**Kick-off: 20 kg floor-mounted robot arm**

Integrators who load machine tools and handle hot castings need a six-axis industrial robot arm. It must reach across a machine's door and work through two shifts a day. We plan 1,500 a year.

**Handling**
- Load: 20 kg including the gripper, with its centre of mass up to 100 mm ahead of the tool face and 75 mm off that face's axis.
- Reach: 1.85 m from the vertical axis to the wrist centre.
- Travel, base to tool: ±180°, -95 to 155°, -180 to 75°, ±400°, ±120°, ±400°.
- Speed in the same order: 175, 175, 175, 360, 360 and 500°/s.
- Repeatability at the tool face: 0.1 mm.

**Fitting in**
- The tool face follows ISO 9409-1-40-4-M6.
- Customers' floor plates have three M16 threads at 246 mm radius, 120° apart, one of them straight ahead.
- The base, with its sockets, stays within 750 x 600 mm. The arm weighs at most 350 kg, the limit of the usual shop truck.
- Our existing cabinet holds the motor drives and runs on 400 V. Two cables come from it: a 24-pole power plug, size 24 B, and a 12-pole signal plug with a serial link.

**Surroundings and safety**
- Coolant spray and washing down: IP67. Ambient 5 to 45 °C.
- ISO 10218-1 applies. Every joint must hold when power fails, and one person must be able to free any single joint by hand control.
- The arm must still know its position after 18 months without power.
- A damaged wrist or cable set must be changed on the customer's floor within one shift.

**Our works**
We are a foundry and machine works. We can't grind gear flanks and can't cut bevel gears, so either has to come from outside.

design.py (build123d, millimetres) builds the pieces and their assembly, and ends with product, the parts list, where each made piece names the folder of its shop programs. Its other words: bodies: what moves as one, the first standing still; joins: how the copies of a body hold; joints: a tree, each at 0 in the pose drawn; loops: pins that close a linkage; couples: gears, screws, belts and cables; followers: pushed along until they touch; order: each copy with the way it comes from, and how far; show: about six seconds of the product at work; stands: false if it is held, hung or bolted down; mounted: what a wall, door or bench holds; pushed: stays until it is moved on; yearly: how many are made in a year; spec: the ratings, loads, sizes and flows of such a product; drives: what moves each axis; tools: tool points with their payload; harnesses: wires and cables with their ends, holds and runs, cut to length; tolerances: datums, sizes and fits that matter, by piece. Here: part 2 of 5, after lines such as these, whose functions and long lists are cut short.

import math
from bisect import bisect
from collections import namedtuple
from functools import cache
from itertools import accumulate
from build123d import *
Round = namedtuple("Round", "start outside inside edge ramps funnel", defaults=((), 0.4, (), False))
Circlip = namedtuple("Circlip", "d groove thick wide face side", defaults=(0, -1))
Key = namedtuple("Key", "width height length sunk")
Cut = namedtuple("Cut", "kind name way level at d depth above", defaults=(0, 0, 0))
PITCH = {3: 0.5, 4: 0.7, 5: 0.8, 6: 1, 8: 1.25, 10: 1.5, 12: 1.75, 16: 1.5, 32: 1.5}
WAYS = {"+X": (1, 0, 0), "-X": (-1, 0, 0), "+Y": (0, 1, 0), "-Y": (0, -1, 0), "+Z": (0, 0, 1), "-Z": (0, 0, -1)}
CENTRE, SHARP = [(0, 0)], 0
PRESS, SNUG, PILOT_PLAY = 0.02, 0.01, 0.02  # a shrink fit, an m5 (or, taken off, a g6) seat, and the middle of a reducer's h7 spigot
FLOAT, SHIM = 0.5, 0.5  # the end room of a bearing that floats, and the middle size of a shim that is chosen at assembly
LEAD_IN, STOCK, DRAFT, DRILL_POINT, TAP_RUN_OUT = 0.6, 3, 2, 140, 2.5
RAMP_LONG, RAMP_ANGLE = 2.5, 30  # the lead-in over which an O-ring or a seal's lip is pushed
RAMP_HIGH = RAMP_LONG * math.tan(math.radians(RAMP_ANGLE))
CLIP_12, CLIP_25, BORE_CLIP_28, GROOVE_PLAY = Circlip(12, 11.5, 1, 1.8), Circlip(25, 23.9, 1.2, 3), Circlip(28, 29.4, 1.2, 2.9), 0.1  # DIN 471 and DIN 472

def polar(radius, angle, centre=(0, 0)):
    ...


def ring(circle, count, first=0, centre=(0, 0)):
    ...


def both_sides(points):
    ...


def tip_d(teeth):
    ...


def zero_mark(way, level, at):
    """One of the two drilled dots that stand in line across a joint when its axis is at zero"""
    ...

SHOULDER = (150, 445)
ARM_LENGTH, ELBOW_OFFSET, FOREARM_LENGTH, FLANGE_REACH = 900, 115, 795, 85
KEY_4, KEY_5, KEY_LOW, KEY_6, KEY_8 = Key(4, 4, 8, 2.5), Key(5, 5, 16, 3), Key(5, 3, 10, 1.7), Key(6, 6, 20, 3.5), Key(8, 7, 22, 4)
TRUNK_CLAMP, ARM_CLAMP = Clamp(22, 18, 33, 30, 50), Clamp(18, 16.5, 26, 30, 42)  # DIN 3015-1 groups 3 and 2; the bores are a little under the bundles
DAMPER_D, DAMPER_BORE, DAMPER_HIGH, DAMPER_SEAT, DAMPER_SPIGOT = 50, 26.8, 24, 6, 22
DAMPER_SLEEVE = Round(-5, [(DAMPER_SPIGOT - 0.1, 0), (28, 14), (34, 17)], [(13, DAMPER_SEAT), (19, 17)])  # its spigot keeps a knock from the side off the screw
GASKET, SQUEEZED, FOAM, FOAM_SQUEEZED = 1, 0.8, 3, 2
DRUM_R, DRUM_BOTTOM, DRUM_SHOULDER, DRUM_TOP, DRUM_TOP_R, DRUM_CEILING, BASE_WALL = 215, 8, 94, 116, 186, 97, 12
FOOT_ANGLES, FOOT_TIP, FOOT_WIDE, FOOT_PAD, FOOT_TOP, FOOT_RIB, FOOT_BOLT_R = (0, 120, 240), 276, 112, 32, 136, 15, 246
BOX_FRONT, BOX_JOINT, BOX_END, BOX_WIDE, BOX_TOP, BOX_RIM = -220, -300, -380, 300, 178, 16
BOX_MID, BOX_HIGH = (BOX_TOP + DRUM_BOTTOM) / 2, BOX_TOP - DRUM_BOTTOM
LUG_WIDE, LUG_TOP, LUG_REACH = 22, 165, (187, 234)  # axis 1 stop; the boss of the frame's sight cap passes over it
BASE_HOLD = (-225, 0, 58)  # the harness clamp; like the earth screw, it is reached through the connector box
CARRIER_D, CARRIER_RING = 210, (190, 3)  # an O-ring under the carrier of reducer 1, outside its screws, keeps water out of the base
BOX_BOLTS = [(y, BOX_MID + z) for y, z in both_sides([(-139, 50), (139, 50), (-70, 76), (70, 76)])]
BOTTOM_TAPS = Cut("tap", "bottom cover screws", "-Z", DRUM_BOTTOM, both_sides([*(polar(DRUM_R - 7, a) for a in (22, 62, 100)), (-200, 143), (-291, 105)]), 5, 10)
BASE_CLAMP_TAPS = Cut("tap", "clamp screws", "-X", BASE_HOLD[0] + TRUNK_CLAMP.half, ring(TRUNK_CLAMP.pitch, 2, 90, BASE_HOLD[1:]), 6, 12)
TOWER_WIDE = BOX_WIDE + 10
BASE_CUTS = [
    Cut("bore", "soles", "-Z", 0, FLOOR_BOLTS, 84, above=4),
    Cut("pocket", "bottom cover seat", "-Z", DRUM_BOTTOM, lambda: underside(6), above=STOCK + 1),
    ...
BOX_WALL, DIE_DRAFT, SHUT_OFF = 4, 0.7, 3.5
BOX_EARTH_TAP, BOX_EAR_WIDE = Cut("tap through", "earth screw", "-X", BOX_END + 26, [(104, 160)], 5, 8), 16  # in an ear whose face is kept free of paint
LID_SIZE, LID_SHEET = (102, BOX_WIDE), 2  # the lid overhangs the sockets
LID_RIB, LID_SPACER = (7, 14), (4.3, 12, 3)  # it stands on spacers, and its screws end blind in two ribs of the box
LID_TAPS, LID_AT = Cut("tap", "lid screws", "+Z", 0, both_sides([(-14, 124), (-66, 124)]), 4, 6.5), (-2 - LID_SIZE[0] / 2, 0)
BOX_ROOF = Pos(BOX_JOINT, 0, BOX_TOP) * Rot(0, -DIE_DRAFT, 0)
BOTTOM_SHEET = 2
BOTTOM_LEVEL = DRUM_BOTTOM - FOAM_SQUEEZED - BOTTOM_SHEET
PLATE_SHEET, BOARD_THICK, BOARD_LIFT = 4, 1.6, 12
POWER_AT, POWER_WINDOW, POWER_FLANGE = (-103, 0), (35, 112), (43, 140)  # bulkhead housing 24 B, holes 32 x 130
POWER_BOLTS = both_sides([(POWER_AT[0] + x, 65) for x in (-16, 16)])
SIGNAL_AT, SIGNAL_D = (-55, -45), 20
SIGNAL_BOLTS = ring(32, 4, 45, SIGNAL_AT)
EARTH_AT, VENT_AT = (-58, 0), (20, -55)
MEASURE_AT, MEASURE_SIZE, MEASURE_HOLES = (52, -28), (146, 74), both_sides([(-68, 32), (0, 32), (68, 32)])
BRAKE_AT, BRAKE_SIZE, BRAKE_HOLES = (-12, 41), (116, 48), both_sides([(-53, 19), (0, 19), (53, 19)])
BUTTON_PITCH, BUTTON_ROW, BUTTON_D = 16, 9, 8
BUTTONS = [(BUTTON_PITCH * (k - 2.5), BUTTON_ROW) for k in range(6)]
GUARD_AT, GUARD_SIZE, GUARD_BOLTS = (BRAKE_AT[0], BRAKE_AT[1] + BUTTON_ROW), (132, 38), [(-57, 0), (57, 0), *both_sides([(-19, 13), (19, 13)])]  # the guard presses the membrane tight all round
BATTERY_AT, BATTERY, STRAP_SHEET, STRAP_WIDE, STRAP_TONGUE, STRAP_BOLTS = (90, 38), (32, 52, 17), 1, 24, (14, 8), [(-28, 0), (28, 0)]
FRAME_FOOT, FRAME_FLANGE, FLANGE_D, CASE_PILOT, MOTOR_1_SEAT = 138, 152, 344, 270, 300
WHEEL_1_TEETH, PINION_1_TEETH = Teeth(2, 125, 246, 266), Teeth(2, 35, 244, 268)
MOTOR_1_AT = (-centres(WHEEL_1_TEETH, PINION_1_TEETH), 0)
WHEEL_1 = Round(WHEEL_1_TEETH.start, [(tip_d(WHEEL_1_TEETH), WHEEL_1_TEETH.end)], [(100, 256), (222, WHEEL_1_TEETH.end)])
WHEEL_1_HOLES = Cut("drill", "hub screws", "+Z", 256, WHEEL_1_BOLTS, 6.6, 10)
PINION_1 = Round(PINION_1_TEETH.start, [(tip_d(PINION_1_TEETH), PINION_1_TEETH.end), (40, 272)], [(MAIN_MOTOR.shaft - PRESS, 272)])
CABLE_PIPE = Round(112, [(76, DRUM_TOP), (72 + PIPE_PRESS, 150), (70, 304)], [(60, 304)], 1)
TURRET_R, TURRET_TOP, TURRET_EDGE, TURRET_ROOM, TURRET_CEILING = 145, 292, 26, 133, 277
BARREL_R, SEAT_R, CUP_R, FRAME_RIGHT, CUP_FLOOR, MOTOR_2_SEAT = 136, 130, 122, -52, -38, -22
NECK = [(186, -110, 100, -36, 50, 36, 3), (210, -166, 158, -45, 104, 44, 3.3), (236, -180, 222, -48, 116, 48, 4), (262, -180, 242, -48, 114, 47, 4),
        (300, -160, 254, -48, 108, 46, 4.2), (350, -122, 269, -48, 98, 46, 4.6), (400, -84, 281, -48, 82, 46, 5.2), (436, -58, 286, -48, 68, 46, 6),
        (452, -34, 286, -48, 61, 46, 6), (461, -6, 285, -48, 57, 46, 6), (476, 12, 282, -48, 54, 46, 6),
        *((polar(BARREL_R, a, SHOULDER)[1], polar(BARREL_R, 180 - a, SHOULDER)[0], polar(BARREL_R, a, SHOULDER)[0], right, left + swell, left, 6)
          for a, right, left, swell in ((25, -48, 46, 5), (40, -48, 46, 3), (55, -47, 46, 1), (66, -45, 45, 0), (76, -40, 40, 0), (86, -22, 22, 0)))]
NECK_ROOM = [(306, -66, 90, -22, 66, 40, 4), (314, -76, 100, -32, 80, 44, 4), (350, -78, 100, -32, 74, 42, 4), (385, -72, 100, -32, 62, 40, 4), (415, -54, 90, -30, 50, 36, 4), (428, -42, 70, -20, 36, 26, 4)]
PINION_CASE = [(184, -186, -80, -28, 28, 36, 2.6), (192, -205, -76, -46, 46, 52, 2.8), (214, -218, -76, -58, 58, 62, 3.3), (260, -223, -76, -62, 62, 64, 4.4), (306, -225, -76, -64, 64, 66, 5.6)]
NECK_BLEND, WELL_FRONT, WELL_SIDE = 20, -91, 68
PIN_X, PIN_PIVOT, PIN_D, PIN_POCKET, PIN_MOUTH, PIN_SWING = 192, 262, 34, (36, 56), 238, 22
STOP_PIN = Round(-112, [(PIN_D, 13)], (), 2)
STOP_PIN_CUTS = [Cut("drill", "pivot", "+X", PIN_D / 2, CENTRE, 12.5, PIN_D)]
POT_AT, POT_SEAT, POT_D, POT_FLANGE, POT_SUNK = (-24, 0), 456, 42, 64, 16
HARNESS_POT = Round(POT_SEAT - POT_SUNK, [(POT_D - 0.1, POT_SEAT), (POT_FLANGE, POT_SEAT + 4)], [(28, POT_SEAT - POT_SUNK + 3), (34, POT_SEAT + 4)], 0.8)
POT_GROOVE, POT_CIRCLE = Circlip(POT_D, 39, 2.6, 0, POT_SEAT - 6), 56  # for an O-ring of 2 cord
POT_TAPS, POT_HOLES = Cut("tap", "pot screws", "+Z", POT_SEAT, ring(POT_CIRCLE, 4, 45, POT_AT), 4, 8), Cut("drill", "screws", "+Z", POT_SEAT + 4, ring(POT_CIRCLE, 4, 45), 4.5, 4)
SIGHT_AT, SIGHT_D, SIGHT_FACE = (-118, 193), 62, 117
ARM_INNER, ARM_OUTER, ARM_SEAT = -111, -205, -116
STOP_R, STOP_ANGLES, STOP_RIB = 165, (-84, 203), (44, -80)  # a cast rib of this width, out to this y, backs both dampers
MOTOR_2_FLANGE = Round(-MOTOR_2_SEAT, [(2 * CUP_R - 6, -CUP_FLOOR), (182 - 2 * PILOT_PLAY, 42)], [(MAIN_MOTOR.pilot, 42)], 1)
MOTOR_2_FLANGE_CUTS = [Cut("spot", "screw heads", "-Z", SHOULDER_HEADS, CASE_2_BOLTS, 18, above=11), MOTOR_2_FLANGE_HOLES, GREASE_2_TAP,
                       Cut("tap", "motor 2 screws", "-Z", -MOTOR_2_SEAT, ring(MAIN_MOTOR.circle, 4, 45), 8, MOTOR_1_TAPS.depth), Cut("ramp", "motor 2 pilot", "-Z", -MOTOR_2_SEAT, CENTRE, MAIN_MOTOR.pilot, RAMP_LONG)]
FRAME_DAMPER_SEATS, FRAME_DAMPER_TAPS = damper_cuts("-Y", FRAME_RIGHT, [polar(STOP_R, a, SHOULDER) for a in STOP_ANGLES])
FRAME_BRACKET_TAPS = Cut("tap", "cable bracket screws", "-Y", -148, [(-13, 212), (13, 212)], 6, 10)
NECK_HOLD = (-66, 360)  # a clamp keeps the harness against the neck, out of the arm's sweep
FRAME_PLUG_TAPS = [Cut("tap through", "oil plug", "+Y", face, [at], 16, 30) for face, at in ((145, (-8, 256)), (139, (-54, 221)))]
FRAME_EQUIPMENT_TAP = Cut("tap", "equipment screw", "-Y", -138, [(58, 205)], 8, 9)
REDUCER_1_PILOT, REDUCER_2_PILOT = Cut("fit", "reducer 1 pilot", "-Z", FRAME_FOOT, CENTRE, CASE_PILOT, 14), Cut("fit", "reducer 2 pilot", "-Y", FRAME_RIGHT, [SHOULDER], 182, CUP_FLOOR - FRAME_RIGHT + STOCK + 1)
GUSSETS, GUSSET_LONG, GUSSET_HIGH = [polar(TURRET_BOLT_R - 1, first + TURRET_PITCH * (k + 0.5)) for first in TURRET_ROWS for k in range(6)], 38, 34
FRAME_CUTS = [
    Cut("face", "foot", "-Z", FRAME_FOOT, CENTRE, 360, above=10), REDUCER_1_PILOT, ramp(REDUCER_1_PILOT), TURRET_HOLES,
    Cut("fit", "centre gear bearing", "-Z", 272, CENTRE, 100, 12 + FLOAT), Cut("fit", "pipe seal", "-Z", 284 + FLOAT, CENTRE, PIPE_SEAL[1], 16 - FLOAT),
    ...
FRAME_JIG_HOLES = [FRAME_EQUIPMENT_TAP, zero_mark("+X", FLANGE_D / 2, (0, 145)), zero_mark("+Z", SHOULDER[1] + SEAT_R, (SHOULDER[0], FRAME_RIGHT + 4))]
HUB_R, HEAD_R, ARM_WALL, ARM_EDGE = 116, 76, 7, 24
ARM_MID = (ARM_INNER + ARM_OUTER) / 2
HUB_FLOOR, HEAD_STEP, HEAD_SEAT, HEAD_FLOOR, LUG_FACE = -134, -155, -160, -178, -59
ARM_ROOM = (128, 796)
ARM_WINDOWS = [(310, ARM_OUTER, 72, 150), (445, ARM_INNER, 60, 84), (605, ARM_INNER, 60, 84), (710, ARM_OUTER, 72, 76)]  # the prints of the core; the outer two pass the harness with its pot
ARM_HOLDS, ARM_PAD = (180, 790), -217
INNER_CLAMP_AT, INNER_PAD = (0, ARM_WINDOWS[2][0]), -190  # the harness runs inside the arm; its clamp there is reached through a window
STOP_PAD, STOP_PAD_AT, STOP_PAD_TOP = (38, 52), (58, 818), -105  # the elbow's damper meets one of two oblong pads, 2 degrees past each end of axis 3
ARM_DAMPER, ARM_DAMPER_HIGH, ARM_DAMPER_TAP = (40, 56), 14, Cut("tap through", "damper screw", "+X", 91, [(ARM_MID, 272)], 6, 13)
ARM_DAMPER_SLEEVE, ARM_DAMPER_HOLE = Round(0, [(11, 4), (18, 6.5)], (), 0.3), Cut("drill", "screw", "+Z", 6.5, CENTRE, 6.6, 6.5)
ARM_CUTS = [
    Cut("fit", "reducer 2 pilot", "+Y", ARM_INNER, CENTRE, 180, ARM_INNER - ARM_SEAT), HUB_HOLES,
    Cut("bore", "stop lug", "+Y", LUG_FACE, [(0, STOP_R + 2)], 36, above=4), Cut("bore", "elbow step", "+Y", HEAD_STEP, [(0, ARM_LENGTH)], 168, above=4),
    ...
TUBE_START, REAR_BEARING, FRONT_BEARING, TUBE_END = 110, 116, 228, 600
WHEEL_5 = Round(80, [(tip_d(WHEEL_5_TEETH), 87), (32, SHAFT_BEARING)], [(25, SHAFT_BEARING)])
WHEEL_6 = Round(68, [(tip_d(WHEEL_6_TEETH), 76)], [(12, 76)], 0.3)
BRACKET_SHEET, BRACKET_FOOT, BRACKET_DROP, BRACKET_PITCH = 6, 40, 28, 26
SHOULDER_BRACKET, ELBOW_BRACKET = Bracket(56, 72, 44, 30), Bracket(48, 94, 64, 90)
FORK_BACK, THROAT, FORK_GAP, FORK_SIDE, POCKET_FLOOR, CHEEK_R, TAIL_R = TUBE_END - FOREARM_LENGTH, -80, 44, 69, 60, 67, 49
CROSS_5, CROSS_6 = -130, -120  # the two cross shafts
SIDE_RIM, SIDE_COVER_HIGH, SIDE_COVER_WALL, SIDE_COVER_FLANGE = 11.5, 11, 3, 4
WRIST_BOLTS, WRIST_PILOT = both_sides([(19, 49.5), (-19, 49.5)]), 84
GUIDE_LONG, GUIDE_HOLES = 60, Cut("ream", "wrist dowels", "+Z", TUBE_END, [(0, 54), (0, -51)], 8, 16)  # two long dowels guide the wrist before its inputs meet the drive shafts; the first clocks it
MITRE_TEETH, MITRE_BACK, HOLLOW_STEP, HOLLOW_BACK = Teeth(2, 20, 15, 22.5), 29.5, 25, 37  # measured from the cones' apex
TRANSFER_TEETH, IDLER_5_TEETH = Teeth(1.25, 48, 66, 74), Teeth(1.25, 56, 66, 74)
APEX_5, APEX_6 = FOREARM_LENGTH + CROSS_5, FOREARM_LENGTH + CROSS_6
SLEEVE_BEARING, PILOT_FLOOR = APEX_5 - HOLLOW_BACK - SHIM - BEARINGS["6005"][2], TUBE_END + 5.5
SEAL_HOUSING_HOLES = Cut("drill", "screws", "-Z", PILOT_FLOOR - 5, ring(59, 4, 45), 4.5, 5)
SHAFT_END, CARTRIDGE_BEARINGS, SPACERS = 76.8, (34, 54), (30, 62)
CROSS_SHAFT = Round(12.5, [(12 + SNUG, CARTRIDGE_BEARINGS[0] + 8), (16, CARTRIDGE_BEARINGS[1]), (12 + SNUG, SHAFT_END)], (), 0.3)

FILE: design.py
OUTER_CLIP, INNER_CLIP, CROSS_CLIP = CLIP_25._replace(face=WHEEL_5.start), CLIP_12._replace(face=WHEEL_6.start), CLIP_12._replace(face=MITRE_TEETH.start)
END_CLIP, CARTRIDGE_CLIP, IDLER_CLIP = CLIP_12._replace(face=TRANSFER_TEETH.end, side=1), BORE_CLIP_28._replace(face=CARTRIDGE_BEARINGS[0]), BORE_CLIP_28._replace(face=TRANSFER_TEETH.start)
OUTER_KEYS, INNER_KEYS, CROSS_KEYS, COUNTER_KEY = (87, APEX_5 - 31.5), (72, APEX_6 + 22), (22, 70), 76
# A shim under its flange, 0.2 to 1.4 thick as measured, moves each cartridge with its shaft and so sets its mitre; the peel shim behind that mitre only fills the stack up to the circlip.
# The mitre of reducer 6 slides onto its key, so that no press force goes through the reducer, and lies between two peel shims: what the one loses, the other gains
CARTRIDGE_SHIM, CARTRIDGE_FLANGE, CARTRIDGE_TOP = 0.8, 68, 64.8
CARTRIDGE = Round(30, [(44.99, POCKET_FLOOR + CARTRIDGE_SHIM), (CARTRIDGE_FLANGE, CARTRIDGE_TOP)], [(28, SPACERS[1]), (23, CARTRIDGE_TOP)])
CARTRIDGE_GROOVE, HOUSING_GROOVE = Circlip(45, 42.6, 1.9, 0, 53), Circlip(47, 44.6, 1.9, 0, PILOT_FLOOR + 6)  # for O-rings of 1.5 cord
CARTRIDGE_BOLTS = ring(56, 4, 45)
CARTRIDGE_CUTS = [Cut("drill", "screws", "+Z", CARTRIDGE_TOP, CARTRIDGE_BOLTS, 4.5, 4), Cut("sink", "screw heads", "+Z", CARTRIDGE_TOP, CARTRIDGE_BOLTS, 9)]
TRANSFER_GEAR = Round(66, [(tip_d(TRANSFER_TEETH), 74)], [(12 - SNUG, 74)], 0.3)
PULLER_TAPS = Cut("tap through", "puller screws", "+Z", TRANSFER_TEETH.end, ring(36, 2, 90), 5, 8)
IDLER_5, IDLER_6 = (Round(63, [(36, t.start), (tip_d(t), t.end), (36, 75.5)], [(28 - SNUG, t.end), (23, 75.5)], 0.3) for t in (IDLER_5_TEETH, TRANSFER_TEETH))
IDLER_PIN = Round(50, [(12 + PRESS + SNUG, POCKET_FLOOR), (16, 66), (12 - SNUG, SHAFT_END)])  # only the bearing's turning outer ring is tight
TILT_R, TILT_SIDE, TILT_NOSE, TILT_FLOOR = 41, 42, 41, -30
CASE_5 = Round(FORK_GAP, [(90, 53), (110, POCKET_FLOOR), (92, 65)], [(70.4, 46.9), (80.4, 52.1), (70.4, 56), (62.4, 62.2), (30.4, 65)])
OUTPUT_5 = Round(40, [(70 - PRESS, 47), (80, 52), (70, 55.8)])
INPUT_5 = Round(56, [(62, 62), (30, 65), (16, 66), (12 - 2 * SNUG, SHAFT_END)])  # its gear slides on over the key, between shoulder and circlip
CASE_6 = Round(32, [(56, TILT_NOSE), (76, 66)], [(30.4, 41.8), (50.4, 48.1), (46.4, 53.9), (52.4, 61.1), (46.4, 66)])
OUTPUT_6 = Round(48.2, [(46, 54), (52, 61), (46 - PRESS, 71)])
INPUT_6, INPUT_6_CLIP = Round(CROSS_SHAFT.start - SHIM, [(12 - 2 * SNUG, MITRE_BACK + SHIM), (16, 32), (30, 42), (50, 48)]), CLIP_12._replace(face=MITRE_TEETH.start - SHIM)
CASE_5_HOLES, OUTPUT_5_TAPS = Cut("drill", "fork", "+Z", POCKET_FLOOR, ring(102, 8, 22.5), 4.5, 7), Cut("tap", "tilt housing", "-Z", OUTPUT_5.start, ring(32, 6), 6, 11)
CASE_6_HOLES = Cut("drill", "tilt housing", "+Z", 62, ring(66, 8, 22.5), 4.5, 62 - TILT_NOSE)
CASE_6_CUTS = [CASE_6_HOLES, Cut("spot", "heads", "+Z", CASE_6_HOLES.level, CASE_6_HOLES.at, 7.6, above=6), zero_mark("+Z", 66, (0, 30))]
# Eight screws clamp the tool flange evenly, and an h8 dowel opposite the tool's pin clocks it; it slides into the reducer and is shut in by a blind radial slot, so that the pilot alone centres
FLANGE_BOLTS, FLANGE_INNER_BOLTS, FLANGE_DOWEL_LONG = [polar(18.5, a + s) for a in (90, 270) for s in (-15, 15)], ring(16, 4, 45), 12
OUTPUT_6_TAPS, OUTPUT_6_DOWEL = Cut("tap", "tool flange", "+Z", 71, FLANGE_BOLTS + FLANGE_INNER_BOLTS, 4, 10), Cut("ream", "dowel", "+Z", 71, [(-18.5, 0)], 5, 6)
SIDE_BOLTS = both_sides([polar(62, 25), polar(62, 80), (-48, 55.9), (-104, 48.1), polar(44, 140, (CROSS_5, 0))])
SIDE_PLUG_TAP = Cut("tap through", "level and drain plug", "+Z", SIDE_COVER_HIGH + 5, [(-88, 0)], 8, SIDE_COVER_WALL + 5)
FORK_PLUG_TAP = Cut("tap through", "oil plug", "+Z", 60, [(-108, 0)], 16, 42)
FORK_CUTS = [
    Cut("face", "back", "-X", FORK_BACK, CENTRE, 150, above=8), Cut("fit", "tube pilot", "-X", FORK_BACK, CENTRE, WRIST_PILOT, PILOT_FLOOR - TUBE_END),
    Cut("fit", "outer shaft bearing", "-X", PILOT_FLOOR - FOREARM_LENGTH, CENTRE, 47, SLEEVE_BEARING + 12 - PILOT_FLOOR), Cut("bore", "gear room", "-X", CROSS_6 + 30, CENTRE, 44, above=78),
    Cut("tap", "seal housing screws", "-X", PILOT_FLOOR - FOREARM_LENGTH, SEAL_HOUSING_HOLES.at, 4, 8),
    Cut("fit", "inner shaft bearing", "-X", CROSS_6 + 30, CENTRE, 24, 6), Cut("spot", "relief", "-X", CROSS_6 + 37, CENTRE, 20, above=1),
    Cut("drill", "wrist screws", "-X", FORK_BACK, WRIST_BOLTS, 11, THROAT - FORK_BACK + 2),
    *(Cut("ream", "dowel", "-X", FORK_BACK, [at], GUIDE_HOLES.d + play, GUIDE_LONG - GUIDE_HOLES.depth + 1) for at, play in zip(GUIDE_HOLES.at, (0.1, 0.3))),
    Cut("spot", "wrist screw seats", "+X", THROAT, WRIST_BOLTS, 18, above=6),
    Cut("spot", "oil plug seat", "+Z", FORK_PLUG_TAP.level, FORK_PLUG_TAP.at, 24, above=8), FORK_PLUG_TAP]
for way, side, cross, shafts, oil_way in (("+Y", 1, CROSS_6, [(CROSS_6, 0), (0, 0)], -156), ("-Y", -1, CROSS_5, [(CROSS_5, 0)], -95)):
    FORK_CUTS += [
        Cut("face", "cover seat", way, side * FORK_SIDE, [(-60, 0)], 280, above=4),
        Cut("pocket", "gear pocket", way, side * POCKET_FLOOR, lambda: cheek(-SIDE_RIM), above=FORK_SIDE - POCKET_FLOOR),
        Cut("fit", "cartridge seats", way, side * POCKET_FLOOR, shafts[:1], 45, POCKET_FLOOR - 6), *[Cut("fit", "trunnion seat", way, side * POCKET_FLOOR, [p], 45, 17) for p in shafts[1:]],
        Cut("tap", "cartridge screws", way, side * POCKET_FLOOR, [p for c in shafts for p in ring(56, 4, 45, c)], 4, 10),
        Cut("fit", "idler pin", way, side * POCKET_FLOOR, [(cross / 2, 0)], 12, 11), Cut("tap", "cover screws", way, side * FORK_SIDE, SIDE_BOLTS, 4, 9),
        Cut("drill", "oil ways", way, side * POCKET_FLOOR, both_sides([(oil_way, 16)]), 8, 53)]
FORK_CUTS += [Cut("bore", "reducer 5 seat", "-Y", -POCKET_FLOOR, CENTRE, 2 * (CHEEK_R - SIDE_RIM), 7), Cut("fit", "reducer 5 pilot", "-Y", -53, CENTRE, CASE_5.outside[0][0], 10),
              Cut("tap through", "reducer 5 screws", "-Y", -53, CASE_5_HOLES.at, 4, 53 - FORK_GAP)]
FORK_MARK, TILT_MARK = zero_mark("+Z", CHEEK_R + 0.5, (0, FORK_GAP + 5)), zero_mark("+Z", TILT_R - 1, (0, TILT_SIDE - 5))
TILT_CUTS = [
    Cut("face", "nose", "+X", TILT_NOSE, CENTRE, 100, above=6), Cut("fit", "reducer 6 pilot", "+X", TILT_NOSE, CENTRE, 56, TILT_NOSE - 31), Cut("bore", "gear room", "+X", 31, CENTRE, 45, 25),
    Cut("tap", "reducer 6 screws", "+X", TILT_NOSE, CASE_6_HOLES.at, 4, 10),
    Cut("face", "bearing side", "+Y", TILT_SIDE, CENTRE, 120, above=4), Cut("fit", "bearing and seal", "+Y", TILT_SIDE, CENTRE, 58, 12), Cut("bore", "gear room", "+Y", 30, CENTRE, 50, 30 - TILT_FLOOR),
    Cut("face", "reducer side", "-Y", -TILT_SIDE, CENTRE, 120, above=4), Cut("fit", "reducer 5 pilot", "-Y", -TILT_SIDE, CENTRE, 70, 2),
    Cut("drill", "reducer 5 screws", "-Y", -OUTPUT_5.start, OUTPUT_5_TAPS.at, 6.6, 10)]
# Tool face to ISO 9409-1-40-4-M6: 50 h8 pilot, 25 H7 recess, 6 H7 pin hole.
TOOL_FLANGE = Round(69, [(50, FLANGE_REACH)], [(46, 71), (0, 79), (25, FLANGE_REACH)])
FLANGE_HOLES = Cut("drill", "reducer screws", "+Z", 79, FLANGE_BOLTS, 4.5, 8)
FLANGE_INNER_HOLES = Cut("drill", "inner reducer screws", "+Z", 74.8, FLANGE_INNER_BOLTS, 4.5, 3.8)
FLANGE_SLOT = Cut("pocket", "dowel slot", "-Z", 76.2, lambda: rounded_box(OUTPUT_6_DOWEL.d + 1.4, OUTPUT_6_DOWEL.d + PILOT_PLAY, 2, OUTPUT_6_DOWEL.at[0]), above=5.2)
FLANGE_CUTS = [*(Cut("spot", "heads of the " + cut.name, "+Z", cut.level, cut.at, 7.5, above=7) for cut in (FLANGE_HOLES, FLANGE_INNER_HOLES)), FLANGE_HOLES, FLANGE_INNER_HOLES,
               Cut("tap", "tool screws", "+Z", FLANGE_REACH, ring(40, 4, 45), 6, 9), Cut("ream", "tool pin", "+Z", FLANGE_REACH, [(20, 0)], 6, 7)]
FLANGE_MARK = zero_mark("+Y", 25, (0, 73.5))


# ================================================================ sketches and features that many pieces share
def plane(way, level):
    """The plane square to an axis, on which a sketch's two coordinates are the other two axes in their order."""
    return {"X": Plane.YZ.offset(level), "Y": Plane.XZ.offset(-level), "Z": Plane.XY.offset(level)}[way[-1]]


def seat(way, level, at=(0, 0)):
    """A place on such a plane with its z along way."""
    face = plane(way, level)
    return Plane(face.from_local_coords(at), face.x_dir, WAYS[way]).location


def seats(cut, lift=0):
    return [seat(cut.way, cut.level, p) * Pos(0, 0, lift) for p in cut.at]


def outline(points, radius=0):
    """A polygon; a point's third number is its own corner radius."""
    with BuildSketch() as sketch:
        with BuildLine():
            Polyline([p[:2] for p in points], close=True)
        make_face()
        for p in points:
            if r := (p[2] if len(p) > 2 else radius):
                fillet(sketch.vertices().sort_by_distance((*p[:2], 0))[0], r)
    return sketch.sketch


def rounded_box(wide, high, radius, centre=(0, 0)):
    with BuildSketch() as sketch:
        with Locations(centre):
            RectangleRounded(wide, high, radius)
    return sketch.sketch


def discs(d, points):
    with BuildSketch() as sketch:
        with Locations(*points):
            Circle(d / 2)
    return sketch.sketch


def pear(a, ra, b, rb):
    """Two circles and the tangents between them."""
    way = math.degrees(math.atan2(b[1] - a[1], b[0] - a[0]))
    spread = math.degrees(math.acos((ra - rb) / math.dist(a, b)))
    with BuildSketch() as sketch:
        with BuildLine():
            one = ThreePointArc(polar(ra, way + spread, a), polar(ra, way + 180, a), polar(ra, way - spread, a))
            two = ThreePointArc(polar(rb, way - spread, b), polar(rb, way, b), polar(rb, way + spread, b))
            Line(one @ 1, two @ 0)
            Line(two @ 1, one @ 0)
        make_face()
    return sketch.sketch


def shrunk(sketch, by):
    with BuildSketch() as smaller:
        add(sketch)
        offset(amount=-by)
    return smaller.sketch


def pad(sketch, way, level, to, taper=0, mode=Mode.ADD):
    """Extrudes a sketch from one coordinate of an axis to another."""
    along = Vector(WAYS["+" + way[-1]]) * math.copysign(1, to - level)
    faces = [f if f.normal_at().dot(along) > 0 else -f for f in (plane(way, level) * sketch).faces()]
    return extrude(faces, abs(to - level), taper=taper, mode=mode)


def spin(points, place=Location(), mode=Mode.ADD):
    """Revolves (radius, z) points about the z of a place."""
    return revolve((place * (Plane.XZ * outline(points))).faces(), Axis.Z.located(place), mode=mode)


def evenly(rows, steps, count):
    """Rows at even steps on curves that pass through the given ones and never overshoot them."""
    rates = [[(v - u) / h for u, v in zip(a, b)] for a, b, h in zip(rows, rows[1:], steps)]
    slopes = [rates[0], *([2 * p * q / (p + q) if p * q > 0 else 0 for p, q in zip(a, b)] for a, b in zip(rates, rates[1:])), rates[-1]]
    run, found = [0, *accumulate(steps)], []
    for s in (run[-1] * i / count for i in range(count)):
        k = bisect(run, s) - 1
        t, h = (s - run[k]) / steps[k], steps[k]
        found.append([(1 - t) ** 2 * ((1 + 2 * t) * a + t * h * p) + t * t * ((3 - 2 * t) * b + (t - 1) * h * q) for a, b, p, q in zip(rows[k], rows[k + 1], slopes[k], slopes[k + 1])])
    return [*found, rows[-1]]


def level_section(z, rear, front, right, left_rear, left_front, full, count=18):
    """A crowned outline that is longest on y = 0, the parting, and leans in from there by the draft."""
    middle, half, lean, sides = (rear + front) / 2, (front - rear) / 2, math.tan(math.radians(DRAFT)), []
    for at_rear, at_front in ((left_rear, left_front), (right, right)):
        points = []
        for angle in range(181):
            u, v = polar(1, angle)
            along, out = (w / (abs(u) ** full + abs(v) ** full) ** (1 / full) for w in (u, v))
            y = out * (at_rear + (at_front - at_rear) * (1 + math.sin(along * math.pi / 2)) / 2)
            points.append((middle + along * (half - abs(y) * lean), y, z))
        steps = [math.dist(a, b) for a, b in zip(points, points[1:])]
        ends = [Vector(-lean, math.copysign(1, way * at_rear)) * (sum(steps) / count) for way in (1, -1)]
        sides.append(Edge.make_spline([Vector(p) for p in evenly(points, steps, count)], ends, parameters=list(range(count + 1)), scale=False))
    return Face(Wire(sides))


def sculpt(rows, count=12, mode=Mode.ADD):
    """Lofts a body through the rows of its level sections."""
    steps = [math.hypot(b[0] - a[0], 0.55 * math.dist(a[1:6], b[1:6])) for a, b in zip(rows, rows[1:])]
    return loft([level_section(*row) for row in evenly(rows, steps, count)], mode=mode)


def profile(piece):
    """The half section of a Round, its outside edges chamfered."""
    def steps(rows):
        ends = [piece.start] + [z for _, z in rows]
        return [(d / 2, z) for k, (d, _) in enumerate(rows) for z in ends[k:k + 2]]

    corners = steps(piece.outside) + steps(piece.inside or [(0, piece.outside[-1][1])])[::-1]
    ramped = [corners[2 * k] for k in piece.ramps]
    points = []
    for a, b, c in zip(corners[-1:] + corners, corners, corners[1:] + corners[:1]):
        convex = (b[0] - a[0]) * (c[1] - b[1]) - (b[1] - a[1]) * (c[0] - b[0]) > 0
        if b in ramped:
            points += [(b[0] - RAMP_HIGH, b[1]), (b[0], b[1] + RAMP_LONG)]
        elif piece.funnel and b == corners[2 * len(piece.outside)]:
            points += [(b[0] + RAMP_HIGH, b[1]), (b[0], b[1] - RAMP_LONG)]
        elif convex and b[0] and piece.edge and min(math.dist(a, b), math.dist(b, c)) > 2 * piece.edge:
            points += [tuple(b[i] + (p[i] - b[i]) * piece.edge / math.dist(p, b) for i in (0, 1)) for p in (a, c)]
        else:
            points.append(b)
    return points


def tool_profile(cut):
    """The half section of what a cut takes away at one of its places; z = 0 is its level."""
    r, depth, point = cut.d / 2, cut.depth, 1 / math.tan(math.radians(DRILL_POINT / 2))
    if cut.kind == "ream":
        return [(0, 0), (r, 0), (r, -depth - 1), (0, -depth - 1 - r * point)]
    if cut.kind == "tap":
        core, floor = r - PITCH[cut.d] / 2, depth + TAP_RUN_OUT * PITCH[cut.d]
        return [(0, 0), (r, 0), (r, -depth), (core, -depth), (core, -floor), (0, -floor - core * point)]
    if cut.kind == "fit":
        return [(0, 0), (r + LEAD_IN, 0), (r, -LEAD_IN), (r, -depth), (0, -depth)]
    if cut.kind == "ramp":
        return [(0, 0), (r + RAMP_HIGH, 0), (r, -depth), (0, -depth)]
    if cut.kind == "sink":
        return [(0, 0), (r, 0), (0, -r)]
    return [(0, cut.above), (r, cut.above), (r, -depth), (0, -depth)]


def machine(*cuts, on=Location()):
    """Cuts faces, bores and holes into the piece that is being built; holes in a slanted face are placed on it."""
    tools = []
    for cut in cuts:
        if cut.kind in ("pocket", "skim"):
            pad(cut.at(), cut.way, cut.level, cut.level + sum(WAYS[cut.way]) * cut.above, mode=Mode.SUBTRACT)
        else:
            tool = spin(tool_profile(cut), mode=Mode.PRIVATE)
            tools += [on * place * tool for place in seats(cut)]
    if tools:
        add(tools, mode=Mode.SUBTRACT)


def flank(module, count, shift, backlash):
    """One side of an involute tooth gap that lies along x: its root, then three points up to beyond the tip."""
    pitch, angle = module * count / 2, math.radians(20)
    base, root, top = pitch * math.cos(angle), pitch + module * (shift - 1.25), pitch + module * (shift + 1.1)

    def half_gap(r):
        roll = math.acos(min(base / r, 1))
        return math.degrees((math.pi / 2 - 2 * shift * math.tan(angle) + backlash / module) / count - math.tan(angle) + angle + math.tan(roll) - roll)

    low = max(base, root + 0.1 * module)
    return [polar(r, half_gap(r)) for r in (root, low, (low + top) / 2, top)]


def tooth_gap(side):
    other = [(x, -y) for x, y in side]
    with BuildSketch() as sketch:
        with BuildLine():
            Polyline(side[1], side[0], other[0], other[1])
            ThreePointArc(*other[1:])
            Line(other[3], side[3])
            ThreePointArc(*side[:0:-1])
        make_face()
    return sketch.sketch


def cut_teeth(teeth):
    """Spur teeth, the first on +x."""
    side = [Vector(p) for p in flank(teeth.module, teeth.count, teeth.shift, teeth.thinned)]
    gap = [Vector(p.X, -p.Y) for p in side[::-1]] + side
    gaps = [[p.rotate(Axis.Z, (k + 0.5) * 360 / teeth.count) for p in gap] for k in range(teeth.count)]
    edges = []
    for p, after in zip(gaps, gaps[1:] + gaps[:1]):
        edges += [Edge.make_three_point_arc(*p[:3]), *(Edge.make_line(p[i], p[i + 1]) for i in (2, 3, 4)), Edge.make_three_point_arc(*p[5:]), Edge.make_line(p[7], after[0])]
    around = Face(Wire.make_circle(tip_d(teeth) / 2 + teeth.module), [Wire(edges)])
    extrude(Pos(0, 0, teeth.start) * around, teeth.end - teeth.start, dir=(0, 0, 1), mode=Mode.SUBTRACT, clean=False)


def spline_socket(teeth):
    """The corners of the broach for a socket that fits these teeth."""
    side = [Vector(p) for p in flank(teeth.module, teeth.count, teeth.shift, -teeth.thinned)[1:]]
    gap = [Vector(p.X, -p.Y) for p in side[::-1]] + side
    return [tuple(p.rotate(Axis.Z, (k + 0.5) * 360 / teeth.count))[:2] for k in range(teeth.count) for p in gap]


def keyway_top(bore, key):
    return bore / 2 - key.sunk + key.height + 0.2


def cut_keyway(bore, key, start, end):
    half, top = key.width / 2, keyway_top(bore, key)
    pad(outline([(0, -half), (top, -half), (top, half), (0, half)]), "Z", start, end, mode=Mode.SUBTRACT)


def key_outline(key, middle=0):
    with BuildSketch() as sketch:
        with Locations((0, middle)):
            SlotOverall(key.length, key.width, rotation=90)
    return sketch.sketch


def keyseat(shaft, key, middle):
    return Cut("keyseat", "keyseat", "+X", shaft / 2 - key.sunk, [(0, middle)], key.width, key.length, key.sunk + 0.5)


def cut_keyseats(*cuts):
    for cut in cuts:
        pad(key_outline(Key(cut.d, 0, cut.depth, 0), cut.at[0][1]), "X", cut.level, cut.level + cut.above, mode=Mode.SUBTRACT)


def fit_key(shaft, key, middle):
    pad(key_outline(key, middle), "X", shaft / 2 - key.sunk, shaft / 2 - key.sunk + key.height)


def turned(piece, *cuts):
    with BuildPart() as part:
        spin(profile(piece))
        machine(*cuts)
    return part.part


def groove_ends(clip):
    return sorted((clip.face, clip.face + clip.side * (clip.thick + GROOVE_PLAY)))


def cut_grooves(*clips):
    for clip in clips:
        (start, end), (small, large) = groove_ends(clip), sorted((clip.groove, 2 * clip.d - clip.groove))
        spin(profile(Round(start, [(large, end)], [(small, end)], SHARP)), mode=Mode.SUBTRACT)


def gear(blank, teeth, key=None, cuts=(), clips=()):
    with BuildPart() as part:
        spin(profile(blank))
        cut_grooves(*clips)
        machine(*cuts)
        if key:
            cut_keyway(blank.inside[0][0], key, blank.start, blank.inside[0][1])
        cut_teeth(teeth)
    return part.part


def casting(outside, cores, cuts=()):
    with BuildPart() as part:
        add(outside)
        for core in cores:
            add(core, mode=Mode.SUBTRACT)
        machine(*cuts)
    return part.part


# ================================================================ base
def underside(grow):
    """The drum and the cable box, seen from below."""
    with BuildSketch() as sketch:
        Circle(DRUM_R + grow)
        add(rounded_box(-BOX_JOINT + 2 * grow, BOX_WIDE + 2 * grow, 12, (BOX_JOINT / 2, 0)))
    return sketch.sketch


def foot():
    """A bolt pad between two sloping ribs."""
    parting, half = DRUM_BOTTOM - STOCK, FOOT_WIDE / 2
    with BuildPart() as part:
        pad(outline([(176, -half, 6), (FOOT_TIP, -half), (FOOT_TIP, half), (176, half, 6)], 34), "Z", parting, FOOT_TOP, 1.5)
        pad(outline([(FOOT_TIP - 12, FOOT_PAD + 3, 10), (FOOT_TIP + 2, FOOT_PAD + 3), (FOOT_TIP + 2, FOOT_TOP + 2), (196, FOOT_TOP + 2)]), "Y", -half, half, mode=Mode.SUBTRACT)
        pad(rounded_box(120, FOOT_WIDE - 2 * FOOT_RIB, 22, (DRUM_R + 58, 0)), "Z", FOOT_TOP, FOOT_PAD, DRAFT, Mode.SUBTRACT)
        pad(rounded_box(52, 70, 20, (FOOT_BOLT_R + 2, 0)), "Z", parting, -STOCK, DRAFT)
    return part.part


@cache
def base_outside():
    parting, back = DRUM_BOTTOM - STOCK, BOX_JOINT - 5.5
    with BuildPart() as part:
        spin([(0, parting), (DRUM_R, parting), (DRUM_R - 3, DRUM_SHOULDER, 12), (DRUM_TOP_R, DRUM_TOP, 12), (CARRIER_D / 2 + 14, DRUM_TOP), (CARRIER_D / 2 + 10, DRUM_TOP + 5), (0, DRUM_TOP + 5)])
        pad(rounded_box(-back - 60, BOX_WIDE, 12, ((back - 60) / 2, 0)), "Z", parting, DRUM_TOP - 6, 1.2)
        tower = pad(rounded_box(BOX_FRONT + 4 - back, TOWER_WIDE, 12, ((back + BOX_FRONT + 4) / 2, 0)), "Z", parting, BOX_TOP, 1.2, Mode.PRIVATE)
        add(tower.fillet(6, tower.edges().group_by(Axis.Z)[-1]))
        pad(rounded_box(LUG_REACH[1] - LUG_REACH[0], LUG_WIDE + 4, 4, (-sum(LUG_REACH) / 2, 0)), "Z", DRUM_SHOULDER, LUG_TOP, 1.5)
        for angle in FOOT_ANGLES:
            add(foot(), rotation=(0, 0, angle))
    return part.part


@cache
def base_cores():
    room, low, half = DRUM_R - BASE_WALL - 2, -25, BOX_WIDE / 2 - BOX_RIM - 1
    with BuildPart() as part:
        spin([(0, low), (room - 2, low), (room, DRUM_BOTTOM - STOCK), (room - 3, 86, 8), (182, DRUM_CEILING, 8), (48, DRUM_CEILING), (41, 106), (39, 150), (0, 150)])
        for end in (DRUM_CEILING + 3, low):
            pad(rounded_box(164, 2 * half + 8, 10, (BOX_JOINT + 109, 0)), "Z", DRUM_BOTTOM - STOCK, end, 1.2)
        pad(rounded_box(2 * half, BOX_HIGH - 2 * BOX_RIM, 5, (0, BOX_MID)), "X", BOX_FRONT - BASE_WALL, BOX_JOINT - 14)
        pad(rounded_box(26, 40, 5, (BASE_CLAMP_TAPS.level + 9, BASE_HOLD[1])), "Z", DRUM_CEILING + 4, BASE_HOLD[2] - TRUNK_CLAMP.length / 2, 1.2, Mode.SUBTRACT)
    return [part.part]


def make_base():
    return casting(base_outside(), base_cores(), BASE_CUTS)


def box_outline(inset=0):
    return rounded_box(BOX_WIDE - 2 * inset, BOX_HIGH - 2 * inset, 14 - inset / 2)


def box_opening():
    """The inside of the connector box; each screw lies between two ribs."""
    with BuildSketch() as sketch:
        add(box_outline(BOX_WALL))
        for y, z in BOX_BOLTS:
            with Locations(Pos(y, z - BOX_MID) * Rot(0, 0, 90 - math.copysign(90, y) if abs(y) > 100 else math.copysign(90, z - BOX_MID))), Locations(*both_sides([(3, 5.7)])):
                RectangleRounded(14, 2.4, 1, mode=Mode.SUBTRACT)
        with Locations(*[(y, BOX_HIGH / 2 - BOX_WALL) for _, y in LID_TAPS.at[:2]]):
            RectangleRounded(*LID_RIB, 2, mode=Mode.SUBTRACT)
    return sketch.sketch


def box_ear():
    """The earth screw's ear, and behind it the steel of the die that forms its face."""
    y, z = BOX_EARTH_TAP.at[0]
    with BuildPart() as part:
        pad(rounded_box(BOX_EAR_WIDE, 2 * BOX_EAR_WIDE, 6, (y, z + BOX_EAR_WIDE / 2)), "X", BOX_EARTH_TAP.level + BOX_EARTH_TAP.depth, BOX_END, -SHUT_OFF)
    return part.part


@cache
def connector_box_room():
    """What the die's core leaves free."""
    with BuildPart() as part:
        pad(Pos(0, BOX_MID) * box_opening(), "X", BOX_JOINT, BOX_END, DIE_DRAFT)
        add(box_ear(), mode=Mode.SUBTRACT)
    return part.part


def connector_box_casting():
    y, high = BOX_EARTH_TAP.at[0][0], 2 * BOX_EAR_WIDE
    with BuildPart() as part:
        pad(Pos(0, BOX_MID) * box_outline(), "X", BOX_JOINT, BOX_END, DIE_DRAFT)
        add(connector_box_room(), mode=Mode.SUBTRACT)
        under_wall = pad(rounded_box(high, high, 1, (y, BOX_TOP - BOX_WALL - 0.5 - high / 2)), "X", BOX_EARTH_TAP.level, BOX_END, -DIE_DRAFT, Mode.PRIVATE)
        add(box_ear() & under_wall, mode=Mode.SUBTRACT)
    return part.part


def make_connector_box():
    with BuildPart() as part:
        add(connector_box_casting())
        machine(BOX_EARTH_TAP)
        machine(LID_TAPS, on=BOX_ROOF)
    return part.part


def make_box_lid():
    with BuildPart() as part:
        with BuildSketch():
            add(rounded_box(*LID_SIZE, 4, LID_AT))
            add(discs(4.5, LID_TAPS.at), mode=Mode.SUBTRACT)
        extrude(amount=LID_SHEET)
    return part.part


def make_bottom_cover():
    with BuildPart() as part:
        with BuildSketch(Plane.XY.offset(BOTTOM_LEVEL)):
            add(underside(0))
            add(discs(5.5, BOTTOM_TAPS.at), mode=Mode.SUBTRACT)
        extrude(amount=BOTTOM_SHEET)
    return part.part


def make_bottom_gasket():
    with BuildPart() as part:
        with BuildSketch():
            add(underside(0))
            add(underside(-BOX_RIM), mode=Mode.SUBTRACT)
            add(discs(5.5, BOTTOM_TAPS.at), mode=Mode.SUBTRACT)
        extrude(amount=FOAM)
    return part.part


def shifted(points, by):
    return [(u + by[0], v + by[1]) for u, v in points]


STANDOFFS = shifted(MEASURE_HOLES, MEASURE_AT) + shifted(BRAKE_HOLES, BRAKE_AT)
PLATE_THREADS = {3: SIGNAL_BOLTS, 4: POWER_BOLTS + shifted(GUARD_BOLTS, GUARD_AT) + shifted(STRAP_BOLTS, BATTERY_AT), 5: [EARTH_AT], 16: [VENT_AT]}


def make_connector_plate():
    with BuildPart() as part:
        with BuildSketch():
            add(box_outline())
            add(rounded_box(*POWER_WINDOW, 3, POWER_AT), mode=Mode.SUBTRACT)
            for d, points in [(6.6, shifted(BOX_BOLTS, (0, -BOX_MID))), (SIGNAL_D + 0.4, [SIGNAL_AT]), (BUTTON_D + 0.4, shifted(BUTTONS, BRAKE_AT)), (4.2, STANDOFFS), *PLATE_THREADS.items()]:
                add(discs(d, points), mode=Mode.SUBTRACT)
        extrude(amount=PLATE_SHEET)
    return part.part


def make_plate_gasket():
    with BuildPart() as part:
        with BuildSketch():
            add(box_outline())
            add(box_outline(BOX_RIM + 2), mode=Mode.SUBTRACT)
            add(discs(7, shifted(BOX_BOLTS, (0, -BOX_MID))), mode=Mode.SUBTRACT)
        extrude(amount=GASKET)
    return part.part


def make_button_guard():
    with BuildPart() as part:
        with BuildSketch():
            RectangleRounded(*GUARD_SIZE, 6)
            RectangleRounded(6 * BUTTON_PITCH, 15, 5, mode=Mode.SUBTRACT)
            add(discs(4.5, GUARD_BOLTS), mode=Mode.SUBTRACT)
        extrude(amount=PLATE_SHEET)
    return part.part


def make_button_membrane():  # the brake buttons are pressed through it
    with BuildPart() as part:
        with BuildSketch():
            RectangleRounded(*GUARD_SIZE, 6)
            add(discs(4.5, GUARD_BOLTS), mode=Mode.SUBTRACT)
        extrude(amount=GASKET)
    return part.part


def make_battery_strap():
    t, half, high, end = STRAP_SHEET, BATTERY[0] / 2, BATTERY[2], STRAP_BOLTS[1][0] + 7
    side = [(end, 0), (end, t), (half + t, t, t), (half + t, high + t, 2 * t)]
    inner = [(half, high, t), (half, 0, 2 * t)]
    long, tip = BATTERY[1] / 2, high - STRAP_TONGUE[1]
    tongue = [(long, high, t), (long, tip), (long + t, tip), (long + t, high + t, 2 * t)]
    other = lambda points: [(-p[0], *p[1:]) for p in points[::-1]]
    with BuildPart() as part:
        pad(outline(side + other(side) + other(inner) + inner), "Y", -STRAP_WIDE / 2, STRAP_WIDE / 2)
        pad(outline(tongue + other(tongue)), "X", -STRAP_TONGUE[0] / 2, STRAP_TONGUE[0] / 2)
        machine(Cut("drill", "screws", "+Z", t, STRAP_BOLTS, 4.5, t))
    return part.part


# ================================================================ frame
def stop_rib():
    """The arc between the backs of the two dampers."""
    with BuildSketch() as sketch:
        with BuildLine(mode=Mode.PRIVATE):
            arc = CenterArc(SHOULDER, STOP_R, STOP_ANGLES[1] + 10, STOP_ANGLES[0] - STOP_ANGLES[1] + 340)
        SlotArc(arc, STOP_RIB[0])
    return sketch.sketch

@cache
def frame_outside():
    foot_z, right = FRAME_FOOT - STOCK, FRAME_RIGHT - STOCK
    with BuildPart() as part:
        spin([(0, FRAME_FLANGE - 2), (TURRET_R + 1, FRAME_FLANGE - 2), (TURRET_R - 2, TURRET_TOP, TURRET_EDGE), (0, TURRET_TOP + 10)])
        sculpt(NECK, 28)
        neck, turret = (part.faces().filter_by(GeomType.BSPLINE, reverse=other).edges() for other in (False, True))
        fillet([edge for edge in neck if edge in turret and edge.center().Z < SHOULDER[1]], NECK_BLEND)
        sculpt(PINION_CASE)
        spin([(0, foot_z - 5), (FLANGE_D / 2, foot_z - 5), (FLANGE_D / 2, FRAME_FLANGE + 1, 3), (TURRET_R + 3, FRAME_FLANGE + 5, 8), (TURRET_R - 2, FRAME_FLANGE + 22), (0, FRAME_FLANGE + 22)])
        pad(discs(2 * SEAT_R + 3, [SHOULDER]), "Y", 0, right, DRAFT)
        spin([(0, POT_SEAT - 50), (POT_FLANGE / 2 + 6, POT_SEAT - 50), (POT_FLANGE / 2 + 2, POT_SEAT + 2), (0, POT_SEAT + 5)], Pos(*POT_AT))
        pad(discs(SIGHT_D + 14, [SIGHT_AT]), "Y", 0, SIGHT_FACE, 1.2)
        pad(rounded_box(48, 24, 5, (SIGHT_AT[0] + 6, FRAME_FLANGE + 8)), "Y", 30, SIGHT_FACE - 10, 1.2)
        pad(rounded_box(58, 34, 8, (0, 212)), "Y", -TURRET_ROOM, FRAME_BRACKET_TAPS.level - STOCK, 4)
        pad(rounded_box(ARM_CLAMP.length + 6, ARM_CLAMP.width + 6, 8, NECK_HOLD), "Y", -20, right, 4)
        for cut in FRAME_PLUG_TAPS:
            pad(discs(36, cut.at), "Y", 112, cut.level + STOCK, 4)
        pad(discs(24, FRAME_EQUIPMENT_TAP.at), "Y", -118, FRAME_EQUIPMENT_TAP.level, 4)
        pad(discs(DAMPER_D + 2, FRAME_DAMPER_TAPS.at), "Y", -20, right, DRAFT)
        pad(stop_rib(), "Y", -30, STOP_RIB[1], DRAFT)
        for x, side in GUSSETS:
            y = math.copysign(math.sqrt((FLANGE_D / 2 - 4) ** 2 - x ** 2), side)
            toe, heel = rounded_box(5, 8, 2, (x, FRAME_FLANGE - 1)), rounded_box(8, GUSSET_HIGH + 5, 3, (x, FRAME_FLANGE + (GUSSET_HIGH - 5) / 2))
            loft([plane("Y", y) * toe, plane("Y", y - math.copysign(GUSSET_LONG, y)) * heel], ruled=True)
        pad(outline([(-180, foot_z + 1), (0, foot_z - 3), (180, foot_z + 1), (180, 100), (-180, 100)]), "X", -180, 180, mode=Mode.SUBTRACT)
        spin([(0, 0), (CUP_R, 0), (CUP_R + 5, 120), (0, 120)], seat("+Y", 0, SHOULDER), Mode.SUBTRACT)
    return part.part


@cache
def frame_cores():
    with BuildPart() as bell:
        spin([(0, 96), (TURRET_ROOM - 2, 104), (TURRET_ROOM - 2, 150), (TURRET_ROOM, 160), (TURRET_ROOM, TURRET_CEILING, 8), (64, TURRET_CEILING), (60, 272), (39, 272), (39, 312, 6), (20, 330), (0, 330)])
        pinion_room = pad(pear(MOTOR_1_AT, 48, (-90, 0), 52), "Z", 204, TURRET_CEILING - 0.5, mode=Mode.PRIVATE)
        add(pinion_room.fillet(20, pinion_room.edges().group_by(Axis.Z)[0]))
        sculpt(NECK_ROOM)
        pad(discs(2 * BARREL_R - 4, [SHOULDER]), "Y", -60, 120, mode=Mode.SUBTRACT)
        pad(discs(40, FRAME_DAMPER_TAPS.at[1:]), "Y", -40, -19, 20, Mode.SUBTRACT)
        pad(discs(POT_D - 2 * STOCK, [POT_AT]), "Z", NECK_ROOM[-2][0], POT_SEAT + 40)
    with BuildPart() as well:
        pad(outline([(-236, -WELL_SIDE), (WELL_FRONT, -WELL_SIDE), (WELL_FRONT, WELL_SIDE), (-236, WELL_SIDE)], 12), "Z", MOTOR_1_SEAT + STOCK, 430)
    with BuildPart() as pocket:
        half, flare = PIN_POCKET[1] / 2, 50 * math.tan(math.radians(PIN_SWING + 1))
        side = [(half + flare, PIN_MOUTH - 50), (half, PIN_MOUTH), (half, PIN_PIVOT + 23, 5)]
        pad(outline(side + [(-y, *rest) for y, *rest in side[::-1]]), "X", PIN_X - PIN_POCKET[0] / 2, PIN_X + PIN_POCKET[0] / 2)
    with BuildPart() as cup:
        floor, hole = CUP_FLOOR + STOCK, REDUCER_2_PILOT.d / 2 - STOCK
        spin([(0, -90), (hole - 2, -90), (hole, floor), (CUP_R - 1, floor, 4), (CUP_R, 0), (CUP_R - 20, 25), (0, 25)], seat("+Y", 0, SHOULDER))
    return [bell.part, well.part, pocket.part, cup.part]


def make_frame():
    return casting(frame_outside(), frame_cores(), FRAME_CUTS + FRAME_JIG_HOLES)


def make_cable_pipe():
    return turned(CABLE_PIPE)


def make_motor_2_flange():
    return turned(MOTOR_2_FLANGE, *MOTOR_2_FLANGE_CUTS)


def make_harness_pot():
    with BuildPart() as part:
        spin(profile(HARNESS_POT))
        cut_grooves(POT_GROOVE)
        machine(POT_HOLES)
    return part.part


def potting():
    """The compound in the harness pot."""
    return turned(Round(HARNESS_POT.start, HARNESS_POT.inside, [(TRUNK_CLAMP.bore + 1, POT_HOLES.level)], SHARP))


def make_axis_1_wheel():
    return gear(WHEEL_1, WHEEL_1_TEETH, cuts=[WHEEL_1_HOLES])


def make_axis_1_pinion():
    return gear(PINION_1, PINION_1_TEETH, KEY_8)


def make_stop_pin():
    return turned(STOP_PIN, *STOP_PIN_CUTS)


def make_damper():
    _, (_, collar), (head, _) = DAMPER_SLEEVE.outside
    with BuildPart() as part:
        spin([(DAMPER_BORE / 2, 0), (DAMPER_D / 2, 0), (DAMPER_D / 2 - 1, DAMPER_HIGH, 4), (head / 2 + 1, DAMPER_HIGH, 1), (head / 2 + 0.5, collar + 0.5), (DAMPER_BORE / 2 + 0.3, collar + 0.5)])
    return part.part


def make_damper_sleeve():
    return turned(DAMPER_SLEEVE)


def clamp_holes(bracket):
    return ring(ARM_CLAMP.pitch, 2, bracket.turn, (0, -bracket.clamp_at))


def cable_bracket(bracket):
    """An angle: its foot lies on y = 0, its shelf under z = 0."""
    t = BRACKET_SHEET
    with BuildPart() as part:
        pad(outline([(0, -BRACKET_FOOT), (0, 0, 2 * t), (-bracket.long, 0), (-bracket.long, -t), (-t, -t, t), (-t, -BRACKET_FOOT)]), "X", -bracket.wide / 2, bracket.wide / 2)
        fillet(part.edges().filter_by(Axis.Z).group_by(Axis.Y)[0] + part.edges().filter_by(Axis.Y).group_by(Axis.Z)[0], t)
        machine(Cut("drill", "foot screws", "+Y", 0, ring(BRACKET_PITCH, 2, 0, (0, -BRACKET_DROP)), 6.6, t), Cut("tap through", "clamp screws", "+Z", 0, clamp_holes(bracket), 6, t))
    return part.part


def make_shoulder_cable_bracket():
    return cable_bracket(SHOULDER_BRACKET)


def make_elbow_cable_bracket():
    return cable_bracket(ELBOW_BRACKET)


# ================================================================ lower arm
def arm_outline():
    head = (0, ARM_LENGTH)
    with BuildSketch() as sketch:
        with BuildLine():
            hub = ThreePointArc(polar(HUB_R, 173), (0, -HUB_R), polar(HUB_R, 7))
            top = ThreePointArc(polar(HEAD_R, 1.6, head), polar(HEAD_R, 90, head), polar(HEAD_R, 178.4, head))
            for start, end in ((1, 0), (0, 1)):
                waist = Axis(hub @ start, hub % start).intersect(Axis(top @ end, top % end))
                FilletPolyline(hub @ start, waist, top @ end, radius=1500)
        make_face()
    return sketch.sketch


@cache
def lower_arm_outside():
    head = seat("-Y", 0, (0, ARM_LENGTH))
    with BuildPart() as part:
        for face in (ARM_INNER, ARM_OUTER):
            pad(arm_outline(), "Y", ARM_MID, face, 3)
        fillet(part.edges().group_by(Axis.Y)[-1], ARM_EDGE)
        fillet(part.edges().group_by(Axis.Y)[0], ARM_EDGE - 6)
        pad(rounded_box(42, 50, 10, (0, STOP_R + 2)), "Y", ARM_INNER, LUG_FACE, 4)
        fillet(part.edges(Select.LAST).group_by(Axis.Y)[0], 8)
        pad(outline([(-70, 122, 4), (70, 122, 4), (0, 222, 22)]), "Y", ARM_INNER, ARM_INNER + 26, 4)
        for side in (1, -1):
            pad(rounded_box(*STOP_PAD, 5, (side * STOP_PAD_AT[0], STOP_PAD_AT[1])), "Y", ARM_INNER - ARM_EDGE, STOP_PAD_TOP, DRAFT)
        for z in ARM_HOLDS:
            pad(rounded_box(66, 38, 10, (0, z)), "Y", ARM_OUTER, ARM_PAD - STOCK, 8)
        pad(discs(172, CENTRE), "Y", ARM_INNER, ARM_SEAT + 2, 10, Mode.SUBTRACT)
        spin([(0, -HEAD_FLOOR + STOCK), (53, -HEAD_FLOOR + STOCK, 2), (55, 1 - ARM_OUTER), (0, 1 - ARM_OUTER)], head, Mode.SUBTRACT)
        spin([(0, -HEAD_STEP - STOCK), (90, -HEAD_STEP - STOCK, 5), (96, -STOP_PAD_TOP - 1), (0, -STOP_PAD_TOP - 1)], head, Mode.SUBTRACT)
    return part.part


@cache
def lower_arm_cores():
    low, high = ARM_ROOM
    with BuildPart() as part:
        pad(outline([(-89, low), (89, low), (70, high), (-70, high)]), "Y", ARM_INNER - ARM_WALL, ARM_OUTER + ARM_WALL)
        fillet(part.edges(), 18)
        pad(Pos(*ARM_DAMPER_TAP.at[0]) * arm_damper_outline(5), "X", ARM_DAMPER_TAP.level, ARM_DAMPER_TAP.level - ARM_DAMPER_TAP.depth, 25, Mode.SUBTRACT)
        pad(rounded_box(ARM_CLAMP.length + 4, ARM_CLAMP.width + 4, 8, INNER_CLAMP_AT), "Y", ARM_OUTER + ARM_WALL, INNER_PAD + STOCK, 8, Mode.SUBTRACT)
        for z, face, wide, long in ARM_WINDOWS:
            pad(rounded_box(wide, long, 20, (0, z)), "Y", ARM_MID, face + math.copysign(30, face - ARM_MID), DRAFT)
        spin([(0, STOCK - HUB_FLOOR), (93, STOCK - HUB_FLOOR, 5), (94, -ARM_MID), (92, 30 - ARM_OUTER), (0, 30 - ARM_OUTER)], seat("-Y", 0))
    return list(part.solids())


def make_lower_arm():
    return casting(lower_arm_outside(), lower_arm_cores(), ARM_CUTS)


def arm_damper_outline(grow=0):
    return rounded_box(ARM_DAMPER[0] + 2 * grow, ARM_DAMPER[1] + 2 * grow, 16 + grow)


def make_arm_damper():
    (shank, collar), (head, _) = ARM_DAMPER_SLEEVE.outside
    with BuildPart() as part:
        pad(arm_damper_outline(), "Z", 0, ARM_DAMPER_HIGH, 8)
        fillet(part.edges().group_by(Axis.Z)[-1], 5)
        spin([(0, 0), (shank / 2 - 0.2, 0), (shank / 2 - 0.1, collar + 0.3), (head / 2 + 0.5, collar + 0.3), (head / 2 + 1, ARM_DAMPER_HIGH), (0, ARM_DAMPER_HIGH)], mode=Mode.SUBTRACT)
    return part.part


def make_arm_damper_sleeve():
    return turned(ARM_DAMPER_SLEEVE, ARM_DAMPER_HOLE)
